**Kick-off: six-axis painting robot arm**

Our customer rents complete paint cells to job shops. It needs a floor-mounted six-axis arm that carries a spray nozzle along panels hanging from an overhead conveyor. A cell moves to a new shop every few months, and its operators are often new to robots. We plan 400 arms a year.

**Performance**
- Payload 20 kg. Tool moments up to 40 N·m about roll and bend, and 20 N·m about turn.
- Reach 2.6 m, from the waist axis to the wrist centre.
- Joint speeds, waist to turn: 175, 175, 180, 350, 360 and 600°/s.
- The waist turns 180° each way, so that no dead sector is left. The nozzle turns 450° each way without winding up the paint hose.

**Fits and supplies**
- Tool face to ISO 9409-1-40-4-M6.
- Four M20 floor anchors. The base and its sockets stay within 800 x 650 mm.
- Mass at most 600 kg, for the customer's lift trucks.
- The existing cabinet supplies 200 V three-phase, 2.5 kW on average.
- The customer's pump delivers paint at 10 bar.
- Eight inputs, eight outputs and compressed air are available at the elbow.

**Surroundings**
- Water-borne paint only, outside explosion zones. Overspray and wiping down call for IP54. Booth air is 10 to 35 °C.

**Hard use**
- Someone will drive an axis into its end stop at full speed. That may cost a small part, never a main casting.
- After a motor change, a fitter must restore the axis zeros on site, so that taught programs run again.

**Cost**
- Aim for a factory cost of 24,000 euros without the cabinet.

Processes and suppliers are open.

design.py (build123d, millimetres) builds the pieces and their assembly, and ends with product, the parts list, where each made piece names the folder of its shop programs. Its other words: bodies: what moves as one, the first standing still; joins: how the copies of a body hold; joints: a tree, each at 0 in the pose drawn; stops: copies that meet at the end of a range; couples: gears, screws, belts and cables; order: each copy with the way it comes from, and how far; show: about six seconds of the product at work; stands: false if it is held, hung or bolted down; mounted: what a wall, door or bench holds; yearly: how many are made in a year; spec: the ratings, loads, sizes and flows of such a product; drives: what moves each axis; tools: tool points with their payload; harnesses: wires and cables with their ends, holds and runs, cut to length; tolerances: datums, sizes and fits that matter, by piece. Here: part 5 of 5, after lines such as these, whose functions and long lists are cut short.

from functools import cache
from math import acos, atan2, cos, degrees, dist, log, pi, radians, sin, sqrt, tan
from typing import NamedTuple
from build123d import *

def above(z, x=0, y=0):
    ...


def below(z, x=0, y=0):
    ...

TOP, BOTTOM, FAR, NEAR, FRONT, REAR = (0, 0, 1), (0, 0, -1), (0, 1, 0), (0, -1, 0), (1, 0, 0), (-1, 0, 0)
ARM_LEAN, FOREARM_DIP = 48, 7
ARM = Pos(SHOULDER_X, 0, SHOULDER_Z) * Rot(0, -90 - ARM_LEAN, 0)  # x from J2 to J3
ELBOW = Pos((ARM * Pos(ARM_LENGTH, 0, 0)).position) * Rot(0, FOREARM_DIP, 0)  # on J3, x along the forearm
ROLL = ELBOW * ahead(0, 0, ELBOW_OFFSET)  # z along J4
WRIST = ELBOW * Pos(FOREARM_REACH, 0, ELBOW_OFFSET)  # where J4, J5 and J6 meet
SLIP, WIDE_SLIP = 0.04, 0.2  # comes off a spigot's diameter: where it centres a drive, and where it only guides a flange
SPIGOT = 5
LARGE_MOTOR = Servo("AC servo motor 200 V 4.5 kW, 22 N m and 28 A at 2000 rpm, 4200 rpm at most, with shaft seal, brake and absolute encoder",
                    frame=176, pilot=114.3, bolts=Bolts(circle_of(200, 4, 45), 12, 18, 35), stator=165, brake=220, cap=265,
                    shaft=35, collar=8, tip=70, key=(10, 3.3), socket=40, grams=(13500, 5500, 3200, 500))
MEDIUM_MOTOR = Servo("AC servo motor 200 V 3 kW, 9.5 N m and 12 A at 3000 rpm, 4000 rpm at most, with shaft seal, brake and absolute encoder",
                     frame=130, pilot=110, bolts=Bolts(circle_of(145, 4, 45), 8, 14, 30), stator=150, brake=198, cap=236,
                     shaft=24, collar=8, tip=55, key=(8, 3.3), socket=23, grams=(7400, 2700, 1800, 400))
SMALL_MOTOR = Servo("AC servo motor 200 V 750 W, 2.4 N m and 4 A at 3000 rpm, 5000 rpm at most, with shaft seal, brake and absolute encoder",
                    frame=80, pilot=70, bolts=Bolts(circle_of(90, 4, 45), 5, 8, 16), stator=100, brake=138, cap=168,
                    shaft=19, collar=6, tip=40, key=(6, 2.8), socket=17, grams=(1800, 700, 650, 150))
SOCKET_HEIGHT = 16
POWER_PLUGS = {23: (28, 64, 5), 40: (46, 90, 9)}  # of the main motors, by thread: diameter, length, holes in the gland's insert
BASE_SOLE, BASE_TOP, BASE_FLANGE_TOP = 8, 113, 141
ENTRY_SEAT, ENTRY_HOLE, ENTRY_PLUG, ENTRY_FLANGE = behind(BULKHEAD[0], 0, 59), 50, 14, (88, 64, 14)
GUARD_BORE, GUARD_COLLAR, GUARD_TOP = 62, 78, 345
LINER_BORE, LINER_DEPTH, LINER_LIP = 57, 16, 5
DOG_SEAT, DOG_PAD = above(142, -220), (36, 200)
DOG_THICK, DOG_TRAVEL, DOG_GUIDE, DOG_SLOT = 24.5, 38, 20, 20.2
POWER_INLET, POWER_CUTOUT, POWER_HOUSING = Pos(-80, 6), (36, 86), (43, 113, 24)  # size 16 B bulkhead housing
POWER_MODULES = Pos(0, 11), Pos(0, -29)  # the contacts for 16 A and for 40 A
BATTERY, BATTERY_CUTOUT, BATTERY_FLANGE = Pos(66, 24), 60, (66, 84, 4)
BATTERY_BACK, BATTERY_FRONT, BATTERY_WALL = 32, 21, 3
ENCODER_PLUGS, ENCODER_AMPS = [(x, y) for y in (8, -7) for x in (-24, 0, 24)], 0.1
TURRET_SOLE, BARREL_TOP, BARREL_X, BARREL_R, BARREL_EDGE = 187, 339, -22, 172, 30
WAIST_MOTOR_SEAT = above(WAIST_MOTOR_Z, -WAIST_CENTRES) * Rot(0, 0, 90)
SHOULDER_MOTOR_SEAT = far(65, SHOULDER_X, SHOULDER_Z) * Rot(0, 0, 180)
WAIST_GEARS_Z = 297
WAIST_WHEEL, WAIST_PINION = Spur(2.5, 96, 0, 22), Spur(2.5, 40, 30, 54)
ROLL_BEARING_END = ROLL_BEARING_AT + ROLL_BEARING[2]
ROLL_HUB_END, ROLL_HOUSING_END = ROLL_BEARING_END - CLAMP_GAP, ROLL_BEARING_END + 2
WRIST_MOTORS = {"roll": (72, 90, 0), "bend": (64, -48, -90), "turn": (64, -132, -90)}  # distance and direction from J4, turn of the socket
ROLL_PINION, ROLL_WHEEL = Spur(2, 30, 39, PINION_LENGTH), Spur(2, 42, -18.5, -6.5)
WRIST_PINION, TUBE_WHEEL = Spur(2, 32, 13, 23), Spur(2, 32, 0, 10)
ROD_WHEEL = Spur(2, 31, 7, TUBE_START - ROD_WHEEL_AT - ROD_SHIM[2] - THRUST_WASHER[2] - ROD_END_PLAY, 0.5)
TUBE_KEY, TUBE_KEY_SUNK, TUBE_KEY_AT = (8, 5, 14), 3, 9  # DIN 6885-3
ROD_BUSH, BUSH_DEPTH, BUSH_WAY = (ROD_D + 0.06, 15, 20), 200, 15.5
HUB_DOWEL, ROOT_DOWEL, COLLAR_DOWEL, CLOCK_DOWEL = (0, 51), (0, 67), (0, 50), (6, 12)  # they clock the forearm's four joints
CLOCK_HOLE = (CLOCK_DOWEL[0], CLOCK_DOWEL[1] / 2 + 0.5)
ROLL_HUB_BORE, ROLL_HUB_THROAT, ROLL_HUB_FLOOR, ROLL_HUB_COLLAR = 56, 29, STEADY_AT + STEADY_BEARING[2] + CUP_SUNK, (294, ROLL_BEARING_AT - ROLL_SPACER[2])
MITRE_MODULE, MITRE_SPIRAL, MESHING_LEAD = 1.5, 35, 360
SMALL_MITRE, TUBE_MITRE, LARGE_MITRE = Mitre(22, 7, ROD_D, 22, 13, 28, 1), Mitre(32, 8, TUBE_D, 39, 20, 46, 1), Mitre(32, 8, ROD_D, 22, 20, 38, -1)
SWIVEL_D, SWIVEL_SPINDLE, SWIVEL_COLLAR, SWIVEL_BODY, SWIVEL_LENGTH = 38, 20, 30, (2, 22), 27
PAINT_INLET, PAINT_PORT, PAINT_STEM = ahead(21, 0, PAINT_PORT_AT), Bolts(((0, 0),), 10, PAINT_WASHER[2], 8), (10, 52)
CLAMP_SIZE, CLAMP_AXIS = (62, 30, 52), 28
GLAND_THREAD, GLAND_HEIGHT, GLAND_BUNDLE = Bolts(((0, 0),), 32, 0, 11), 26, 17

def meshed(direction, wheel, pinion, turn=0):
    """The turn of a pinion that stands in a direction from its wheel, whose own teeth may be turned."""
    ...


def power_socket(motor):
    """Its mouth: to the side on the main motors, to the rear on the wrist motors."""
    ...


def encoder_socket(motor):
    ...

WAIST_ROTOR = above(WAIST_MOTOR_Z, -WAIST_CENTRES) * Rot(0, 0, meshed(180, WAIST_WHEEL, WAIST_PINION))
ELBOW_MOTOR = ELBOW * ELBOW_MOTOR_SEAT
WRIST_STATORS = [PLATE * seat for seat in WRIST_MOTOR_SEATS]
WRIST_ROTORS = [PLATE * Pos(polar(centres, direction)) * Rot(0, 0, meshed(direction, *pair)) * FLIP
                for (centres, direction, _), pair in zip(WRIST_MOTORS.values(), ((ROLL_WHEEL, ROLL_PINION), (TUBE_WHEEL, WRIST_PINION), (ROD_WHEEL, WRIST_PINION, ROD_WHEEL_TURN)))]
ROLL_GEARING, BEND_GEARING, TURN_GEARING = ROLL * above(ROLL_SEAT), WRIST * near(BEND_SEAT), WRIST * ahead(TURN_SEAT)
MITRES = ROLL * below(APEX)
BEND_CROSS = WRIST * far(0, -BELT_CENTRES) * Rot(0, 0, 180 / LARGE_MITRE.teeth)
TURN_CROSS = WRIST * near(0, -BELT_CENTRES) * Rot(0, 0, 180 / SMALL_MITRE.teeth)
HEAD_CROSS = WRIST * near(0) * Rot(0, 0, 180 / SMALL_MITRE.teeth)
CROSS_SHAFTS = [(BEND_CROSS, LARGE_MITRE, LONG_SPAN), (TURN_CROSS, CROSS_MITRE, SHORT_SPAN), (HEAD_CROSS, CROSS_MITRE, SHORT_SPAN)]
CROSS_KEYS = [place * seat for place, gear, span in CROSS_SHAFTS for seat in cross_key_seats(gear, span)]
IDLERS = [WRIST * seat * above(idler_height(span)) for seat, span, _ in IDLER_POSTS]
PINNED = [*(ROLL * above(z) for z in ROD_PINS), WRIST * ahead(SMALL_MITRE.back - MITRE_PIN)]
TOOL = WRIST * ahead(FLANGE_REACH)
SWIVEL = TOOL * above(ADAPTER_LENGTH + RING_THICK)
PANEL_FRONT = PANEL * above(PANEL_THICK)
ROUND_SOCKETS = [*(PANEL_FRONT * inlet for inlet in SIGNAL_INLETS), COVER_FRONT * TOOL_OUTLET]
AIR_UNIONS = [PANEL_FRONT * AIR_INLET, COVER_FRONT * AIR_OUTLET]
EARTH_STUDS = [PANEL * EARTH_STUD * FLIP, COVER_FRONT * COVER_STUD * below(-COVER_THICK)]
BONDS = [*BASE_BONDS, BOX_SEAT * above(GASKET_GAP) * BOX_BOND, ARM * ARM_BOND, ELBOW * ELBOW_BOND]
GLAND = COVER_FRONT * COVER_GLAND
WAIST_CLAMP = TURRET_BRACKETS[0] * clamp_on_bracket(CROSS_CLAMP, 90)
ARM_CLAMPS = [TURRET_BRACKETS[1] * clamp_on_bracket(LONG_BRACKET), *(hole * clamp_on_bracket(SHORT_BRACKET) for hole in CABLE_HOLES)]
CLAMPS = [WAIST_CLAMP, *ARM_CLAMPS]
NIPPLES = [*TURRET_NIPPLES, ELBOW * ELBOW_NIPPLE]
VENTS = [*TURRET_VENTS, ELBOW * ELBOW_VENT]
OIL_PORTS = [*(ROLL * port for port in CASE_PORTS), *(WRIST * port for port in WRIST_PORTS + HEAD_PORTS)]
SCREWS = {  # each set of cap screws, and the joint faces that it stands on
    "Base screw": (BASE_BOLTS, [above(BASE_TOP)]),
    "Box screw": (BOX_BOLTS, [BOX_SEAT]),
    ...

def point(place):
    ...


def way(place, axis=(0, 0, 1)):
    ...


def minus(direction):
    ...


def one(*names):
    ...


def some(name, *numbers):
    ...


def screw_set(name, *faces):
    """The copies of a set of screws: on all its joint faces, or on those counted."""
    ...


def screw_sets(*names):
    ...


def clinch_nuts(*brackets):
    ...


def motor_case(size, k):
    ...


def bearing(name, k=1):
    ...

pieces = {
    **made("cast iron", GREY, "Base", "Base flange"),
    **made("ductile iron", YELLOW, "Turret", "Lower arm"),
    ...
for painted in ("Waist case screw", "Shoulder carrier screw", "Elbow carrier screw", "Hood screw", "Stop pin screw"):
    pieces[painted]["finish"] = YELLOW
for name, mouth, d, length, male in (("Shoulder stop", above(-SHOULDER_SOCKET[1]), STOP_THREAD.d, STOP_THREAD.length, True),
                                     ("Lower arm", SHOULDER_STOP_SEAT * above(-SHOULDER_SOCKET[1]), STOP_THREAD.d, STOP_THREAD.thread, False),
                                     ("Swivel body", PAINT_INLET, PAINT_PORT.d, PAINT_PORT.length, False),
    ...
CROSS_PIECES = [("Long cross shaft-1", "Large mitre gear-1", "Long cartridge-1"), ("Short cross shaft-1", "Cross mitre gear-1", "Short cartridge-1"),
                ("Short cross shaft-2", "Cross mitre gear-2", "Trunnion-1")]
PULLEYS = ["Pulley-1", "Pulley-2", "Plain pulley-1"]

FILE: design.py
def cross_body(k):
    return [*CROSS_PIECES[k - 1][:2], PULLEYS[k - 1], f"Shim-{k}", f"Mesh shim-{k}", f"Gear spacer-{k}", f"Small bearing inner ring-{k}", f"Mitre bearing inner ring-{k}",
            *(copy for part in ("key", "washer", "screw") for copy in some(f"Cross shaft {part}", 2 * k - 1, 2 * k))]


def cross_housing(k):
    return [CROSS_PIECES[k - 1][2], f"Small bearing outer ring-{k}", f"Mitre bearing outer ring-{k}", f"Cross shaft seal-{k}"]


def oil_plugs(k):
    return [*some("Oil plug", 2 * k - 1, 2 * k), *some("Oil plug washer", 2 * k - 1, 2 * k)]


def wrist_rotor(k, gear):
    return [f"Small motor rotor-{k}", gear, f"Pinion washer-{k}", f"Pinion screw-{k}"]


bodies = {
    "base": one("Base"),
    "dog": one("Stop dog"),
    "turret": [*one("Turret", "Waist reducer case", "Waist case ring", "Waist seal", "Medium motor ring", "Motor hood", "Stop pin", "Shoulder reducer case",
                    "Shoulder case ring", "Large motor ring", "Arm cable clamp", "Waist cable clamp"), *motor_case("Medium", 1), *motor_case("Large", 1),
               *one("Waist bracket", "Long bracket"), *some("Grease nipple", 1, 2), *some("Vent screw", 1, 2), *screw_sets("Waist case", "Large motor", "Hood", "Shoulder case"),
               *some("Level plug", 1, 2), *screw_sets("Stop pin"), *one("Waist bearing outer ring", "Medium power plug", "Large power plug"),
               *screw_set("Medium motor screw", 1), *screw_set("Bracket screw", 1, 2), *screw_set("Clamp screw", 1, 2), *clinch_nuts(1, 2)],
    "waist input": [*one("Waist centre gear", "Waist wheel", "Waist bearing inner ring"), *screw_sets("Waist wheel")],
    "waist rotor": one("Medium motor rotor", "Waist pinion", "Waist pinion washer", "Waist pinion screw"),
    "shoulder rotor": one("Large motor rotor", "Shoulder input gear", "Input gear screw"),
    "lower arm": [*one("Lower arm", "Shoulder reducer carrier", "Shoulder carrier ring", "Elbow reducer carrier", "Elbow carrier ring", "Shoulder stop", "Elbow stop"),
                  *some("Stop buffer", 1, 2), *some("Short bracket", 1, 2), *some("Grommet", 1, 2), *some("Arm cable clamp", 2, 3), *some("Drain plug", 2, 3),
                  *screw_sets("Shoulder carrier", "Elbow carrier", "Elbow stop"), *screw_set("Bracket screw", 3, 4), *screw_set("Clamp screw", 3, 4),
                  *clinch_nuts(3, 4), "Earth washer-7", "Bond screw-5"],
    "elbow": [*one("Elbow housing", "Elbow reducer case", "Elbow case ring", "Cover gasket", "Elbow cover", "Cable gland", "Motor plate", "Gear case", "Hose guide",
                   "Roll unit housing", "Roll bearing housing", "Roll bearing outer ring", "Roll cap", "Roll seal"),
              "Medium motor ring-2", "Medium power plug-2", "Signal socket-3", "Air union-2", "Short bracket-3", "Elbow grommet-1",
              "Arm cable clamp-4", "Closed needle bearing-1", *motor_case("Medium", 2), *(copy for k in (1, 2, 3) for copy in motor_case("Small", k)),
              *some("Small motor ring", 1, 2, 3), *some("Case dowel", 1, 2), "Grease nipple-3", "Vent screw-3", *oil_plugs(1),
              *screw_sets("Elbow case", "Cover", "Gear case", "Guide", "Small motor", "Roll unit", "Roll cap"), *screw_set("Medium motor screw", 2), *screw_set("Socket screw", 3),
              *screw_set("Bracket screw", 5), *screw_set("Clamp screw", 5), *clinch_nuts(5), "Union nut-2", *screw_sets("Motor plate"), *some("Pad plug", 1, 2, 3),
              "Gland nut-1", "Earth screw-2", "Earth nut-2", "Bond screw-6", *some("Earth washer", 2, 8)],
    "elbow rotor": ["Medium motor rotor-2", "Elbow input gear-1", "Input gear screw-2"],
    "roll rotor": wrist_rotor(1, "Roll pinion-1"),
    "bend rotor": wrist_rotor(2, "Wrist pinion-1"),
    "turn rotor": wrist_rotor(3, "Wrist pinion-2"),
    "roll input": [*one("Roll wave generator", "Roll wheel"), *screw_sets("Roll wheel")],
    "forearm": [*one("Forearm", "Roll unit output", "Roll hub", "Roll spacer", "Roll flange", "Roll bearing inner ring", "Bore circlip", "Cover plug", "Collar", "Hose eye",
                     "Tube bearing outer ring", "Wrist housing", "Bend unit housing", "Head bearing outer ring", "Near wrist cover", "Far wrist cover"),
                "Steady sleeve-1", *some("Steady bearing", 1, 2), *some("Forearm dowel", 1, 2, 3, 4), *one("Long idler post", "Short idler post"), *some("Idler bearing inner ring", 1, 2),
                *some("Idler circlip", 1, 2), *some("Tube seal", 1, 2), *oil_plugs(2), *some("Belt", 1, 2), *some("Wrist gasket", 1, 2), *cross_housing(1), *cross_housing(2),
                *screw_sets("Roll hub", "Roll flange", "Forearm", "Collar", "Wrist", "Bend unit", "Long cartridge", "Short cartridge", "Long idler", "Short idler", "Wrist cover")],
    "drive tube": [*one("Drive tube", "Tube wheel", "Tube mitre gear", "Set screw", "Shaft circlip", "Tube bearing inner ring"),
                   *some("Tube key", 1, 2), *some("Needle bearing", 1, 2), *some("Rod bush", 1, 2), *some("Rod seal", 1, 2)],
    "drive rod": [*one("Drive rod", "Rod wheel", "Rod shim", "Small mitre gear"), *some("Thrust washer", 1, 2), *some("Spring pin", 1, 2)],
    "bend cross shaft": cross_body(1),
    "turn cross shaft": cross_body(2),
    "head cross shaft": cross_body(3),
    "bend idler": ["Idler bearing outer ring-1"],
    "turn idler": ["Idler bearing outer ring-2"],
    "bend input": [*one("Bend wave generator", "Bend pulley"), *screw_sets("Bend pulley")],
    "head": [*one("Head", "Bend unit output", "Head bearing inner ring", "Turn unit housing", "Swivel stay", "Swivel body", "Paint washer", "Paint fitting"),
             *cross_housing(3), *oil_plugs(3), *screw_sets("Head", "Trunnion", "Turn unit", "Stay")],
    "turn input": [*one("Turn wave generator", "Turn hub"), "Small mitre gear-2", "Spring pin-3", *screw_sets("Turn hub")],
    "tool": [*one("Tool flange", "Turn unit output", "Tool dowel", "Nozzle holder", "Nozzle ring", "Swivel spindle", "Nozzle seal", "Spray nozzle"), *screw_sets("Tool flange", "Tool")],
}

# Inner bearing rings on shafts (transition fits), dowels (m6), spring pins, clinch nuts and the seals' rubber rims are drawn at their nominal sizes
pressed = [
    ("Guard tube-1", "Base flange-1"), ("Waist seal-1", "Turret-1"), ("Roll seal-1", "Roll cap-1"), ("Tube seal-1", "Collar-1"), ("Tube seal-2", "Roll hub-1"),
    ("Tube wheel-1", "Drive tube-1"), ("Tool dowel-1", "Tool flange-1"), ("Steady sleeve-1", "Collar-1"),
    ("Idler bearing inner ring-1", "Long idler post-1"), ("Idler bearing inner ring-2", "Short idler post-1"),
    *((nut, holder) for k, holder in enumerate(one("Waist bracket", "Long bracket") + some("Short bracket", 1, 2, 3), 1) for nut in clinch_nuts(k)),
    ("Waist bearing inner ring-1", "Waist centre gear-1"), *zip(bearing("Head"), one("Wrist housing", "Trunnion")),
    *zip(bearing("Tube"), one("Collar", "Drive tube")), *zip(some("Steady bearing", 1, 2), one("Roll hub", "Steady sleeve")),
    ("Closed needle bearing-1", "Motor plate-1"), *zip(some("Forearm dowel", 1, 2, 3, 4), one("Roll flange", "Forearm", "Collar", "Roll hub")),
    *(pair for k, (shaft, _, housing) in enumerate(CROSS_PIECES, 1) for name in ("Mitre", "Small") for pair in zip(bearing(name, k), (housing, shaft))),
    *((f"Cross shaft seal-{k}", housing) for k, (*_, housing) in enumerate(CROSS_PIECES, 1)),
    *zip(some("Spring pin", 1, 2, 3), one("Drive rod", "Drive rod", "Turn hub")),
    *((f"{name}-{k}", host) for name, host in (("Case dowel", "Motor plate-1"), ("Guard liner", "Guard tube-1")) for k in (1, 2)),
    *((f"{name}-{k}", "Drive tube-1") for name in ("Needle bearing", "Rod bush", "Rod seal") for k in (1, 2)),
]
bonded = [("Stop buffer-1", "Shoulder stop-1"), ("Stop buffer-2", "Elbow stop-1")]
snapped = [("Grommet-1", "Lower arm-1"), ("Grommet-2", "Lower arm-1"), ("Elbow grommet-1", "Elbow housing-1"), ("Shaft circlip-1", "Drive tube-1"), ("Bore circlip-1", "Collar-1"),
           ("Idler circlip-1", "Long idler post-1"), ("Idler circlip-2", "Short idler post-1"), ("Guard liner-1", "Guard tube-1"), ("Guard liner-2", "Guard tube-1")]

FORE, AFT = way(ROLL), minus(way(ROLL))


def hinge(name, on, moves, place, axis, *limits):
    return {"name": name, "type": "hinge", "on": on, "moves": moves, "at": point(place), "axis": axis, **({"range": list(limits)} if limits else {})}


def spindle(body, on, place, axis):
    return hinge(body, on, body, place, axis)


ELBOW_POSE = -ARM_LEAN - FOREARM_DIP
joints = [
    hinge("J1 waist", "base", "turret", Pos(0, 0, TURRET_SOLE), TOP, -180, 180),
    hinge("J2 shoulder", "turret", "lower arm", ARM, FAR, ARM_LEAN - 90, ARM_LEAN + 135),
    hinge("J3 elbow", "lower arm", "elbow", ELBOW, NEAR, -80 - ELBOW_POSE, 190 - ELBOW_POSE),
    hinge("J4 roll", "elbow", "forearm", ROLL, FORE, -200, 200),
    hinge("J5 bend", "forearm", "head", WRIST, FAR, -140, 140),
    hinge("J6 turn", "head", "tool", TOOL, FORE, -450, 450),
    {"name": "dog", "type": "slide", "on": "base", "moves": "dog", "at": point(DOG_SEAT), "axis": FAR, "range": [-DOG_TRAVEL, DOG_TRAVEL]},
    spindle("waist input", "turret", above(WAIST_GEARS_Z), TOP),
    spindle("waist rotor", "turret", WAIST_ROTOR, TOP),
    spindle("shoulder rotor", "turret", SHOULDER_MOTOR_SEAT, FAR),
    spindle("elbow rotor", "elbow", ELBOW_MOTOR, NEAR),
    *(spindle(f"{name} rotor", "elbow", place, FORE) for name, place in zip(WRIST_MOTORS, WRIST_ROTORS)),
    spindle("roll input", "elbow", ROLL_GEARING, FORE),
    spindle("drive tube", "forearm", MITRES, FORE),
    spindle("drive rod", "forearm", MITRES, FORE),
    spindle("bend cross shaft", "forearm", BEND_CROSS, FAR),
    spindle("turn cross shaft", "forearm", TURN_CROSS, FAR),
    spindle("bend idler", "forearm", IDLERS[0], FAR),
    spindle("turn idler", "forearm", IDLERS[1], FAR),
    spindle("bend input", "forearm", BEND_GEARING, FAR),
    spindle("head cross shaft", "head", HEAD_CROSS, FAR),
    spindle("turn input", "head", TURN_GEARING, FORE),
]


def geared(follows, drive, ratio, *between, **more):
    return {"follows": follows, "drive": drive, "ratio": ratio, "between": list(between), **more}


# The motor of J5 also turns with J4, and that of J6 with J4 and J5, which the controller takes out. Each train follows its own axis here
couples = [
    geared("waist input", "J1 waist", 50, *one("Waist centre gear", "Waist reducer carrier"), unit=True),
    geared("waist rotor", "waist input", -WAIST_WHEEL.teeth / WAIST_PINION.teeth, *one("Waist pinion", "Waist wheel")),
    geared("shoulder rotor", "J2 shoulder", 141, *one("Shoulder input gear", "Shoulder reducer carrier"), unit=True),
    geared("elbow rotor", "J3 elbow", -121, *one("Elbow input gear", "Elbow reducer carrier"), unit=True),
    geared("roll input", "J4 roll", -50, *one("Roll wave generator", "Roll unit output"), unit=True),
    geared("roll rotor", "roll input", -ROLL_WHEEL.teeth / ROLL_PINION.teeth, *one("Roll pinion", "Roll wheel")),
    geared("bend input", "J5 bend", -80, *one("Bend wave generator", "Bend unit output"), unit=True),
    {"follows": "bend cross shaft", "drive": "bend input", "between": ["Pulley-1", "Bend pulley-1"], "belt": "Belt-1"},
    {"follows": "bend idler", "drive": "bend cross shaft", "between": ["Idler bearing outer ring-1", "Pulley-1"], "belt": "Belt-1", "crossed": True},  # on the belt's back
    geared("drive tube", "bend cross shaft", 1, *one("Tube mitre gear", "Large mitre gear")),
    geared("bend rotor", "drive tube", -TUBE_WHEEL.teeth / WRIST_PINION.teeth, *one("Wrist pinion", "Tube wheel")),
    geared("turn input", "J6 turn", -50, *one("Turn wave generator", "Turn unit output"), unit=True),
    geared("head cross shaft", "turn input", 1, "Cross mitre gear-2", "Small mitre gear-2"),
    {"follows": "turn cross shaft", "drive": "head cross shaft", "between": PULLEYS[1:], "belt": "Belt-2"},
    {"follows": "turn idler", "drive": "turn cross shaft", "between": ["Idler bearing outer ring-2", "Pulley-2"], "belt": "Belt-2", "crossed": True},  # on the belt's back
    geared("drive rod", "turn cross shaft", -1, *one("Small mitre gear", "Cross mitre gear")),
    geared("turn rotor", "drive rod", -ROD_WHEEL.teeth / WRIST_PINION.teeth, "Wrist pinion-2", "Rod wheel-1"),
]


def drive(joint, size, k, rated, peak, speed, coupled=None):
    return {"joint": joint, "by": [f"{size} motor stator-{k}", f"{size} motor rotor-{k}"], "rated": rated, "peak": peak, "speed": speed, "brake": True,
            **({"with": coupled} if coupled else {})}


# Main axes: motor torque x ratio x 0.85, with peaks that the reducers bear. Wrist axes: the ratings of the strain wave units.
# J6 is coupled with both J4 and J5, of which one is named
drives = [drive("J1 waist", "Medium", 1, 960, 2900, 175), drive("J2 shoulder", "Large", 1, 2600, 6800, 175), drive("J3 elbow", "Medium", 2, 970, 2400, 180),
          drive("J4 roll", "Small", 1, 76, 216, 350), drive("J5 bend", "Small", 2, 63, 137, 360, "J4 roll"), drive("J6 turn", "Small", 3, 25, 56, 600, "J5 bend")]


def put(copies, side=None, travel=60):
    return {"put": [copies] if isinstance(copies, str) else copies, **({"from": side, "travel": travel} if side else {})}


def fasten(name, *faces, beyond=5):
    """Drives a set of screws along their own axis."""
    bolts, all_faces = SCREWS[f"{name} screw"]
    return put(screw_set(f"{name} screw", *faces), way(all_faces[faces[0] - 1 if faces else 0]), bolts.length + beyond)


def singly(step):
    return [{**step, "put": [copy]} for copy in step["put"]]


def group(name, side, travel, *steps):
    return [{"group": name, "steps": list(steps)}, put(f"@{name}", side, travel)]


def motor_steps(size, k, side):
    return [put([*motor_case(size, k), f"{size} motor rotor-{k}"]), put(f"{size} motor ring-{k}", side, 80)]


def pin_step(k):
    return put(f"Spring pin-{k}", way(PINNED[k - 1], (1, 0, 0)), 30)


def keyed_steps(end, hub, side):
    """Keys a gear or pulley on one end of a cross shaft, and draws it tight."""
    return [put(f"Cross shaft key-{end}", way(CROSS_KEYS[end - 1]), 10), put(hub, side), put(f"Cross shaft washer-{end}", side), fasten("Cross shaft", end)]


def meshed(gear, apex, steps):
    """A group turns a little as the spiral teeth of its gear enter the mesh."""
    built, fitted = steps
    return [built, {**fitted, "lead": gear.hand * MESHING_LEAD, "at": point(apex)}]


def cross_steps(k, side):
    (shaft, hub, housing), (apex, gear, _) = CROSS_PIECES[k - 1], CROSS_SHAFTS[k - 1]
    steps = [put(housing), put(f"Cross shaft seal-{k}", side), put(bearing("Mitre", k), minus(side)), put(shaft, side, 90), put(bearing("Small", k), side),
             put(f"Gear spacer-{k}", minus(side)), put(f"Mesh shim-{k}", minus(side)), *keyed_steps(2 * k - 1, hub, minus(side))]
    return meshed(gear, apex, group(f"cross shaft {k}", side, 90, *steps))


def pulley_steps(k, side):
    return [put(f"Shim-{k}", side), *keyed_steps(2 * k, PULLEYS[k - 1], side)]


def clamp_steps(k, holder, clamp, side):
    out = way(CLAMPS[k - 1])
    return [*group(f"clamp {k}", side, 40, put(holder), put(clinch_nuts(k), minus(out), 10), put(clamp, out), fasten("Clamp", k)), fasten("Bracket", k)]


POWER_PLUG_SEATS = {"Medium power plug-1": WAIST_MOTOR_SEAT * power_socket(MEDIUM_MOTOR), "Large power plug-1": SHOULDER_MOTOR_SEAT * power_socket(LARGE_MOTOR),
                    "Medium power plug-2": ELBOW_MOTOR * power_socket(MEDIUM_MOTOR)}
# The base stands on a trestle, so that the waist carrier's screws go in from below.
# Cable clamps, each of two halves, earth screws and power plugs are listed before the harness, but are tightened when it is laid
# Thimbles cover the key seats, grooves and pin holes of tube and rod while seal lips pass them, and the tube's rear end is backed up while its bearing is pressed on.
# The waist bearing is pressed onto the centre gear by its inner ring, with a split plate under the waist wheel as the anvil; it then slides into the turret with the reducer.
# The roll cap's screws are tightened while J4 is turned, so that the housing centres itself on the bearing.
order = [
    put("Base-1"), put("Base flange-1", TOP), fasten("Base"), put("Drain plug-1", FAR), put("Guard tube-1", TOP), put("Guard liner-1", BOTTOM), put("Waist carrier ring-1", TOP, 220),
    put("Stop dog-1", TOP), put(some("Dog screw", 1, 2), TOP),
    *group("turret", TOP, 230, put("Turret-1"), put("Waist seal-1", BOTTOM, 160), put("Stop pin-1", BOTTOM, 110), fasten("Stop pin"),
           *group("waist reducer", BOTTOM, 150, put(one("Waist reducer case", "Waist reducer carrier", "Waist centre gear")),
                  put("Waist case ring-1", TOP, 150), put("Waist wheel-1", TOP), fasten("Waist wheel"), put(bearing("Waist"), TOP)), fasten("Waist case")),
    fasten("Waist carrier", beyond=BASE_TOP), {"put": ["Guard liner-2"], "path": [[0, 0, LINER_DEPTH + 1], [0, BARREL_R, 0]]},
    *group("waist motor", TOP, 80, *motor_steps("Medium", 1, BOTTOM), put("Waist pinion-1", BOTTOM), put("Waist pinion washer-1", BOTTOM), fasten("Waist pinion")),
    fasten("Medium motor", 1), put("Motor hood-1", NEAR, 150), fasten("Hood"), put(some("Level plug", 1, 2), TOP, 400),
    put("Shoulder case ring-1", NEAR), put(one("Shoulder reducer case", "Shoulder reducer carrier"), NEAR, 80), fasten("Shoulder case"),
    *group("shoulder motor", FAR, 120, *motor_steps("Large", 1, NEAR), put("Shoulder input gear-1", NEAR, 70), fasten("Input gear", 1)), fasten("Large motor"),
    *clamp_steps(1, "Waist bracket-1", "Waist cable clamp-1", FAR), *clamp_steps(2, "Long bracket-1", "Arm cable clamp-1", FAR),
    put("Shoulder carrier ring-1", NEAR),
    *group("lower arm", NEAR, 110, put("Lower arm-1"), put(one("Shoulder stop", "Elbow stop"), FAR, 90), fasten("Elbow stop"),
           put(some("Stop buffer", 1, 2), FAR), put(some("Grommet", 1, 2), FAR), put(some("Drain plug", 2, 3), NEAR),
           *clamp_steps(3, "Short bracket-1", "Arm cable clamp-2", FAR), *clamp_steps(4, "Short bracket-2", "Arm cable clamp-3", FAR)),
    fasten("Shoulder carrier"),
    *group("elbow", FAR, 60, put("Elbow housing-1"), put(some("Pad plug", 1, 2, 3), NEAR), put("Elbow case ring-1", NEAR), put(one("Elbow reducer case", "Elbow reducer carrier"), NEAR, 70),
           fasten("Elbow case"), put("Elbow carrier ring-1", NEAR), put("Elbow grommet-1", FAR), *clamp_steps(5, "Short bracket-3", "Arm cable clamp-4", FAR),
           *group("elbow motor", FAR, 110, *motor_steps("Medium", 2, NEAR), put("Elbow input gear-1", NEAR), fasten("Input gear", 2)), fasten("Medium motor", 2)),
    fasten("Elbow carrier"),
    *group("forearm", FORE, 200, put("Gear case-1"), put("Hose guide-1", FORE, 20), fasten("Guide"),
           put(one("Roll unit housing", "Roll unit output", "Roll wave generator"), FORE, 140), fasten("Roll unit"), put("Roll wheel-1", AFT), fasten("Roll wheel"),
           *group("roll hub", FORE, 80, put("Roll hub-1"), put("Steady bearing-1", FORE), put("Tube seal-2", AFT), put("Forearm dowel-4", FORE)), fasten("Roll hub"),
           put("Roll bearing housing-1", FORE), put("Roll spacer-1", FORE), put(bearing("Roll"), FORE),
           *group("roll cap", FORE, 40, put("Roll cap-1"), put("Roll seal-1", FORE)), fasten("Roll cap"),
           put("Roll flange-1", FORE), fasten("Roll flange"), put("Forearm dowel-1", FORE),
           put("Forearm-1", FORE), *singly(fasten("Forearm")), put("Forearm dowel-2", FORE),
           *group("tube", AFT, 1000, put("Drive tube-1"), put("Rod bush-1", AFT, BUSH_DEPTH + 10), put("Rod bush-2", FORE, BUSH_DEPTH + 10), *singly(put(some("Rod seal", 1, 2), FORE)),
                  put("Needle bearing-1", AFT), put("Needle bearing-2", FORE), put("Tube key-1", FAR), put("Tube wheel-1", AFT)),
           *group("collar", FORE, 260, put("Collar-1"), put("Steady sleeve-1", AFT), put("Steady bearing-2", AFT), put("Forearm dowel-3", FORE)),
           fasten("Collar"), put("Tube seal-1", FORE), put("Shaft circlip-1", FORE), put(bearing("Tube"), FORE), put("Bore circlip-1", FORE),
           {"put": ["Tube key-2"], "path": [[0, TUBE_KEY_SUNK + 1, 0], [30 * v for v in FORE]]}, put("Tube mitre gear-1", FORE), put("Set screw-1", FAR),
           *group("rod", FORE, 1020, put("Drive rod-1"), put("Thrust washer-2", FORE), put("Small mitre gear-1", FORE), pin_step(2)),
           put("Thrust washer-1", AFT), put("Rod shim-1", AFT), put("Rod wheel-1", AFT), pin_step(1),
           *group("wrist motors", AFT, 70, put("Motor plate-1"), put(some("Case dowel", 1, 2), FORE), put("Closed needle bearing-1", AFT),
                  put(some("Small motor ring", 1, 2, 3), AFT), *(put([*motor_case("Small", k), f"Small motor rotor-{k}"], AFT) for k in (1, 2, 3)),
                  fasten("Small motor"), put(["Roll pinion-1", *some("Wrist pinion", 1, 2)], FORE), put(some("Pinion washer", 1, 2, 3), FORE), fasten("Pinion")),
           fasten("Motor plate")),
    fasten("Gear case"),
    *group("wrist", FORE, 60, put("Wrist housing-1"), put("Head-1", FORE, 160),
           put(one("Bend unit housing", "Bend unit output", "Bend wave generator"), FAR), fasten("Bend unit"), fasten("Head"),
           put(bearing("Head"), NEAR), *cross_steps(3, NEAR), fasten("Trunnion"),
           *meshed(SMALL_MITRE, WRIST, group("turn unit", FORE, 70, put(one("Turn unit housing", "Turn unit output", "Turn wave generator")),
                                             put("Turn hub-1", AFT), fasten("Turn hub"), put("Small mitre gear-2", AFT), pin_step(3))),
           fasten("Turn unit"), put("Swivel stay-1", FORE), fasten("Stay"), put("Tool flange-1", FORE, 110), fasten("Tool flange"), put("Bend pulley-1", FAR), fasten("Bend pulley")),
    *singly(fasten("Wrist", beyond=45)),
    *cross_steps(1, FAR), fasten("Long cartridge"), *cross_steps(2, NEAR), fasten("Short cartridge"),
    *pulley_steps(1, FAR), *pulley_steps(2, NEAR), *pulley_steps(3, NEAR), put("Belt-1", FAR), put("Belt-2", NEAR),
    put("Long idler post-1", FAR), put(bearing("Idler", 1), FAR), put("Idler circlip-1", FAR), fasten("Long idler"),
    put("Short idler post-1", NEAR), put(bearing("Idler", 2), NEAR), put("Idler circlip-2", NEAR), fasten("Short idler"),
    put("Wrist gasket-1", NEAR), put("Wrist gasket-2", FAR),
    put("Near wrist cover-1", NEAR), fasten("Wrist cover", 1), put("Cover plug-1", NEAR), put("Far wrist cover-1", FAR), fasten("Wrist cover", 2),
    put("Tool dowel-1", FORE), put("Nozzle holder-1", FORE, 100), fasten("Tool"), put("Nozzle ring-1", FORE),
    *group("swivel", FORE, 60, put(one("Swivel spindle", "Swivel body")), put("Paint washer-1", FAR), put("Paint fitting-1", FAR)),
    put("Nozzle seal-1", FORE), put("Spray nozzle-1", FORE), put("Hose eye-1", FAR),
    *(put(f"{name}-{k + 1}", way(place), 12) for k, place in enumerate(OIL_PORTS) for name in ("Oil plug washer", "Oil plug")),
    *(put(copy, way(place), 15) for copy, place in POWER_PLUG_SEATS.items()),
    *(put(f"Grease nipple-{k + 1}", way(place), 12) for k, place in enumerate(NIPPLES)),
    *(put(f"Vent screw-{k + 1}", way(place), 12) for k, place in enumerate(VENTS)),
    put("Earth washer-7", NEAR, 110), fasten("Bond", 5, beyond=100), put("Earth washer-8", FAR, 200), fasten("Bond", 6, beyond=190),
    {"put": ["Cable entry-1"], "path": [[-ENTRY_PLUG - 20, 0, 0], [0, 0, 20], [-100, 0, 0]]}, fasten("Entry", beyond=100), put(some("Earth washer", 3, 4, 5), REAR), fasten("Bond", 1, 2, 3),
    put("Box gasket-1", REAR), put("Connector box-1", REAR), put("Earth washer-6", REAR, 70), fasten("Bond", 4, beyond=60), put("Box gasket-2", REAR),
    *group("connector plate", REAR, 50, put("Connector plate-1"), put(some("Standoff", 1, 2, 3, 4), FRONT), put("Encoder board-1", FRONT), fasten("Board"),
           put("Earth washer-1", FRONT), fasten("Earth", 1), put([*one("Power inlet", "Air union", "Battery case"), *some("Signal socket", 1, 2)], REAR),
           put("Earth nut-1", REAR), put("Union nut-1", FRONT), fasten("Power inlet"), fasten("Socket", 1, 2), put(some("Cell", 1, 2, 3, 4), REAR), put("Battery cap-1", REAR), fasten("Battery")),
    fasten("Box"), put("Cover gasket-1", FAR, 20),
    *group("elbow cover", FAR, 25, put("Elbow cover-1"), put(["Signal socket-3", "Air union-2", "Cable gland-1"], FAR), put(["Union nut-2", "Gland nut-1"], NEAR),
           put("Earth washer-2", NEAR), fasten("Earth", 2), put("Earth nut-2", FAR), fasten("Socket", 3)), fasten("Cover"),
]

# Supply rails, all but the cells' 6 V from the controller's cabinet, which also holds the stop button and the contactors that cut the amplifiers and drop the brakes:
#   200 V three-phase from six servo amplifiers, by the power inlet: J1 and J3 12 A, J2 28 A, J4 to J6 4 A; peaks of under a second are up to three times that
#   90 V from the brake outputs, 0.4 A a brake, beside each motor's cores
#   5 V, 0.6 A from the servo card, by the first signal socket, through the board's fuse to the six encoder cables, whose serial pairs return that way
#   6 V from the four cells, through the board to the encoders' turn counters
#   24 V, 0.8 A, eight inputs and eight outputs for the tool, from the second signal socket to the outlet on the elbow; air at 5 bar beside it
MOTORS = {1: ("Medium", 1, MEDIUM_MOTOR, WAIST_MOTOR_SEAT), 2: ("Large", 1, LARGE_MOTOR, SHOULDER_MOTOR_SEAT), 3: ("Medium", 2, MEDIUM_MOTOR, ELBOW_MOTOR),
          **{3 + k: ("Small", k, SMALL_MOTOR, seat) for k, seat in enumerate(WRIST_STATORS, 1)}}
MOTOR_CORES = {"Large": (4, 28, 2), "Medium": (4, 12, 1), "Small": (0.5, 4, 1)}  # mm2, amps, cores a phase
BRAKE_AMPS = 0.4
ENCODER_COLOURS = ("red", "black", "blue", "violet", "orange", "brown", "grey")
TOOL_LINES = {"+24V": "brown", "0V": "blue", **{f"R{kind}{k}": colour for kind, colour in (("I", "white"), ("O", "grey")) for k in range(1, 9)}, "HAND_BROKEN": "red"}


def encoder_nets(axis):
    """The last is the screen's drain wire. The board earths it on the plate by its standoffs, and passes it on to the controller."""
    return ["+5V", "GND", f"SD{axis}_P", f"SD{axis}_N", "BACKUP", "GND", "SCREEN"]


def signal_nets():
    return ["+5V_IN", "+5V_IN", "GND", "GND", *(net for axis in MOTORS for net in encoder_nets(axis)[2:4]), "SCREEN", "SCREEN"]


def plug(on, by, mouth, **more):
    return {"on": on, "by": by, "at": point(mouth), "out": way(mouth), **more}


def behind_panel(place):
    return place * below(-SOCKET_HEIGHT)


def clamp_hold(copy, place):
    return {"by": copy, "at": point(place * above(CLAMP_AXIS)), "along": way(place, (0, 1, 0))}


def in_elbow(x, y, z):
    return point(ELBOW * Pos(x, y, z))


def motor_end(axis):
    size, k, motor, seat = MOTORS[axis]
    mouth, more = seat * power_socket(motor), {}
    if motor.socket in POWER_PLUGS:
        mouth, more = mouth * above(POWER_PLUGS[motor.socket][1]), {"drawn": f"{size} power plug-{k}"}
    return plug(f"{size} motor brake-{k}", f"M{motor.socket} 6", mouth, keyed="axis number on the sleeve", fitted_in_place=axis == 3, **more)


def motor_cables():
    """Sheathed torsion cables. Thin ones bear the twist of the waist, so J1 and J3 have one for each phase, and J2 two, which are welded into one end for each crimp."""
    contacts = {"power": iter(range(1, 33)), "heavy": iter(range(1, 5))}
    for axis, (size, *_) in MOTORS.items():
        section, amps, count = MOTOR_CORES[size]
        phases = [(f"{phase}{axis}", colour, amps / count) for phase, colour in zip("UVW", ("brown", "black", "grey"))] + [("PE", "green-yellow", 0)]
        brake = [(f"BK{axis}+", "red", BRAKE_AMPS), (f"BK{axis}-", "white", BRAKE_AMPS)]
        singles = [("heavy" if size == "Large" else "power", section, [core], count) for core in phases]
        pins = iter(range(1, 7))
        for module, mm2, cores, times in [("power", section, phases + brake, 1)] if size == "Small" else [*singles, ("power", 0.5, brake, 1)]:
            yield from [{"kind": f"{len(cores)}x{mm2} robot cable 600 V", "from": module, "to": f"motor{axis}",
                         "cores": [[net, str(next(contacts[module])), str(next(pins)), colour, load] for net, colour, load in cores]}] * times


def tool_cables():
    """The tool's lines, in three thin cables."""
    cores = [[net, str(pin), str(pin), colour, 0.8 if pin < 3 else 0.1] for pin, (net, colour) in enumerate(TOOL_LINES.items(), 1)]
    return [{"kind": "7x0.14 screened robot cable", "d": 5, "from": "io_in", "to": "io_out", "cores": cores[k:k + 7]} for k in range(0, len(cores), 7)]


def encoder_cable(axis):
    return {"kind": "7x0.14 screened twisted pair robot cable", "d": 5.2, "from": f"board{axis}", "to": f"encoder{axis}",
            "cores": [[net, str(pin), str(pin), colour, ENCODER_AMPS] for pin, (net, colour) in enumerate(zip(encoder_nets(axis), ENCODER_COLOURS), 1)]}


def sleeved(*via):
    return {"via": list(via), "cover": "braid"}


arm_harness = {
    "name": "Arm", "after": "Bond screw-4",

    "ends": {
        "power": plug("Connector plate-1", "heavy-duty 32", behind_panel(PANEL_FRONT * POWER_INLET * POWER_MODULES[0]), drawn="Power inlet-1", amps=16, mm2=4, fitted_in_place=True),
        "heavy": plug("Connector plate-1", "heavy-duty 6", behind_panel(PANEL_FRONT * POWER_INLET * POWER_MODULES[1]), drawn="Power inlet-1", amps=40, mm2=10, fitted_in_place=True),
        "earth": plug("Earth screw-1", "ring M6", EARTH_STUDS[0], out=NEAR, row=FRONT),
        "base_bond": plug("Bond screw-1", "ring M6", BONDS[0], out=NEAR, row=REAR),
        "arm_earth": plug("Bond screw-2", "ring M6", BONDS[1], out=NEAR, row=REAR),
        "arm_bond": plug("Bond screw-5", "ring M6", BONDS[4], out=way(ARM, FRONT), row=NEAR),
        "io_in": plug("Connector plate-1", "M23 19", behind_panel(ROUND_SOCKETS[1]), drawn="Signal socket-2", fitted_in_place=True, keyed="insert turned 20 degrees"),
        "io_out": plug("Elbow cover-1", "M23 19", behind_panel(ROUND_SOCKETS[2]), drawn="Signal socket-3", fitted_in_place=True),
        "air_in": plug("Air union-1", "fitting", behind_panel(AIR_UNIONS[0])),
        "air_out": plug("Air union-2", "fitting", behind_panel(AIR_UNIONS[1])),
        **{f"board{axis}": {"board": "Encoder board-1", "ref": f"J{axis}", "keyed": "axis number on the sleeve"} for axis in MOTORS},
        **{f"motor{axis}": motor_end(axis) for axis in MOTORS},
        **{f"encoder{axis}": plug(f"{size} motor encoder-{k}", "M12 8", seat * encoder_socket(motor), keyed="axis number on the sleeve", fitted_in_place=axis == 3)
           for axis, (size, k, motor, seat) in MOTORS.items()},
    },
    "holds": {
        "base": {"by": "Cable entry-1", "at": point(ENTRY_SEAT), "along": FRONT},
        "turret": clamp_hold("Waist cable clamp-1", WAIST_CLAMP),
        "fork": {"at": [54, 109, 703], "along": [0.92, -0.05, 0.38]},
        **{name: clamp_hold(f"Arm cable clamp-{k}", place) for k, (name, place) in enumerate(zip(("shoulder", "arm_in", "arm_out", "elbow"), ARM_CLAMPS), 1)},
        "fan": {"at": in_elbow(-128, -50, 70), "along": way(ELBOW, (-0.3, 0, 0.95))},
        "gland": {"by": "Cable gland-1", "at": point(GLAND * above((GLAND_HEIGHT - GLAND_THREAD.length) / 2)), "along": FAR, "after": "@elbow cover"},
    },
    "runs": [
        sleeved("power", 235, "base"), sleeved("heavy", 245, "base"), ["heavy", 215, [-350, 0, 120], "earth"], ["heavy", 215, "base_bond"], ["arm_earth", 185, "base"],
        ["io_in", 215, "base"], ["air_in", 250, "base"], *([f"board{axis}", 230, "base"] for axis in MOTORS),
        # Through the waist the cables lie loose and greased, without ties or cover. They rise 610 mm from the lower liner to the turret's clamp,
        # so a half turn twists them by 295 degrees a metre; none is over 6.7 mm thick, and each bears that.
        ["base", 890, [-140, 0, 50], [-35, 0, 60], [0, 0, BASE_TOP], [0, 0, GUARD_TOP + 15], [-30, 35, 420], [-62, 92, 530], [-38, 110, 620], "turret", 45, "fork"],
        # The leads of the first two motors turn back under the bracket, clear of the shoulder's loop.
        sleeved("fork", 475, [95, 120, 685], [85, 130, 640], [35, 150, 595], [-60, 190, 520], [-150, 205, 525], "motor1"),
        sleeved("fork", 475, [100, 135, 685], [90, 160, 640], [30, 180, 595], [-70, 205, 555], [-120, 240, 525], "motor2"),
        ["fork", 395, [90, 105, 685], [75, 110, 640], [10, 135, 600], [-90, 155, 570], "encoder1"], ["fork", 395, [95, 140, 690], [85, 180, 635], [15, 235, 570], [-25, 300, 530], "encoder2"],
        sleeved("fork", 215, [150, 95, 685], "shoulder", 760, [110, 300, 715], [-20, 120, 795], "arm_in",
                495, point(ARM * Pos(390, -205, -72)), point(ARM * Pos(640, -205, -14)), "arm_out",
                790, [-340, 70, 1110], [-500, 220, 1250], [-700, 200, 1170], "elbow", 200, in_elbow(-105, -50, -45), in_elbow(-114, -58, 10), "fan"),
        ["arm_in", 245, point(ARM * Pos(300, -185, -50)), "arm_bond"],
        sleeved("fan", 330, in_elbow(-70, 20, 215), "gland", 115, "motor3"), ["fan", 265, "motor4"], ["fan", 195, "motor5"], ["fan", 160, "motor6"],
        ["gland", 175, "encoder3"], ["fan", 245, "encoder4"], ["fan", 145, "encoder5"], ["fan", 110, "encoder6"],
        ["fan", 300, "io_out"], ["fan", 260, "air_out"],
    ],
    "wires": [["PE", "heavy.5", "earth.1", "10 mm2 green-yellow flex"], ["PE", "heavy.6", "base_bond.1", "10 mm2 green-yellow flex"],
              ["PE", "arm_earth.1", "arm_bond.1", "2.5 mm2 green-yellow flex 600 V"]],
    "cables": [
        *motor_cables(), *(encoder_cable(axis) for axis in MOTORS), *tool_cables(),
        {"kind": "PU hose 6x4", "d": 6, "from": "air_in", "to": "air_out"},
    ],
}
signal_harness = {
    "name": "Encoder inlet", "after": "Battery cap-1",
    "ends": {"inlet": plug("Connector plate-1", "M23 19", behind_panel(ROUND_SOCKETS[0]), drawn="Signal socket-1", fitted_in_place=True),
             "board": {"board": "Encoder board-1", "ref": "J7"}},
    "runs": [{"via": ["inlet", 95, "board"], "cover": "twisted"}],
    "wires": [[net, f"inlet.{pin}", f"board.{pin}", f"AWG24 {colour}", 3 * ENCODER_AMPS]
              for pin, (net, colour) in enumerate(zip(signal_nets(), ("red", "red", "black", "black", *ENCODER_COLOURS[2:4] * 6, "grey", "grey")), 1)],
}
battery_harness = {
    "name": "Battery lead", "after": "Battery cap-1",
    "ends": {"cells": plug("Battery case-1", "lead", PANEL_FRONT * BATTERY * below(-BATTERY_BACK)), "board": {"board": "Encoder board-1", "ref": "BT1"}},
    "runs": [{"via": ["cells", 90, "board"], "cover": "twisted"}],
    "wires": [["CELLS", "cells.1", "board.1", "AWG24 red", 0.02], ["GND", "cells.2", "board.2", "AWG24 black", 0.02]],
}


def earth_strap(name, after, start, length, end):
    return {"name": name, "after": after, "ends": {"start": start, "end": end}, "runs": [["start", length, "end"]], "wires": [["PE", "start.1", "end.1", "4 mm2 green-yellow flex"]]}


earth_straps = [
    earth_strap("Box earth", "Bond screw-4", plug("Bond screw-3", "ring M6", BONDS[2], out=NEAR, row=REAR), 90, plug("Bond screw-4", "ring M6", BONDS[3], out=NEAR, row=REAR)),
    earth_strap("Cover earth", "Bond screw-6", plug("Bond screw-6", "ring M6", BONDS[5], out=way(ELBOW, TOP), row=FAR), 280,
                plug("Earth screw-2", "ring M6", EARTH_STUDS[1], out=way(ELBOW, BOTTOM), row=NEAR)),
]

# Roll hub and roll flange meet at a pilot and a dowel. The jig seats on the pilot, and both are held to this position in each piece
CLOCK_POSITION = 0.025
tolerances = {name: {"features": [{"at": [0, 0, ROLL_BEARING_END - SPIGOT / 2], "d": pilot, "position": CLOCK_POSITION},
                                  {"at": [*HUB_DOWEL, ROLL_HUB_END + side * CLOCK_HOLE[1] / 2], "d": CLOCK_HOLE[0], "position": CLOCK_POSITION}]}
              for name, pilot, side in (("Roll hub", ROLL_HUB_BORE, -1), ("Roll flange", ROLL_HUB_BORE - SLIP, 1))}

product = {
    "name": "Six-axis robot arm with spray nozzle",
    "yearly": 400,
    "pieces": pieces,
    "bodies": bodies,
    "joins": [[*pair, how] for how, pairs in (("press", pressed), ("glue", bonded), ("snap", snapped)) for pair in pairs],
    "joints": joints,
    "couples": couples,
    "stops": [{"joint": "dog", "at": side * DOG_TRAVEL, "between": ["Stop dog-1", f"Dog screw-{k}"]} for k, side in ((1, 1), (2, -1))],
    "drives": drives,
    "tools": [{"on": "Tool flange-1", "at": point(TOOL), "payload_kg": 20}],
    "harnesses": [arm_harness, signal_harness, battery_harness, *earth_straps],
    "order": order,
    "tolerances": tolerances,
    "stands": False,
    "mounted": ["Base-1"],
    "spec": {"grams": 530000, "volts": 200, "watts": 2500, "ip": 54, "mates": [["Tool flange-1", "PCD 40"]],
             "flows": [{"of": "paint", "bar": 10, "in": point(SWIVEL * PAINT_INLET * above(PAINT_STEM[1] - 1)), "out": point(SWIVEL * above(SWIVEL_LENGTH + 13)), "bore": 3}]},
    "show": [{"move": dict(zip((joint["name"] for joint in joints), pose)), "seconds": seconds} for pose, seconds in (
        ((-25, 42, 62, 0, 13, 0), 1.2), ((-25, 58, 16, 0, -49, 0), 1), ((25, 58, 16, 32, -54, -22), 0.8), ((25, 42, 62, -64, 28, 62), 1),
        ((-40, 62, 60, 100, 70, 240), 1.4), ((35, 62, 60, -100, -70, -220), 1.6), ((0, 0, 0, 0, 0, 0), 1.2))],
}
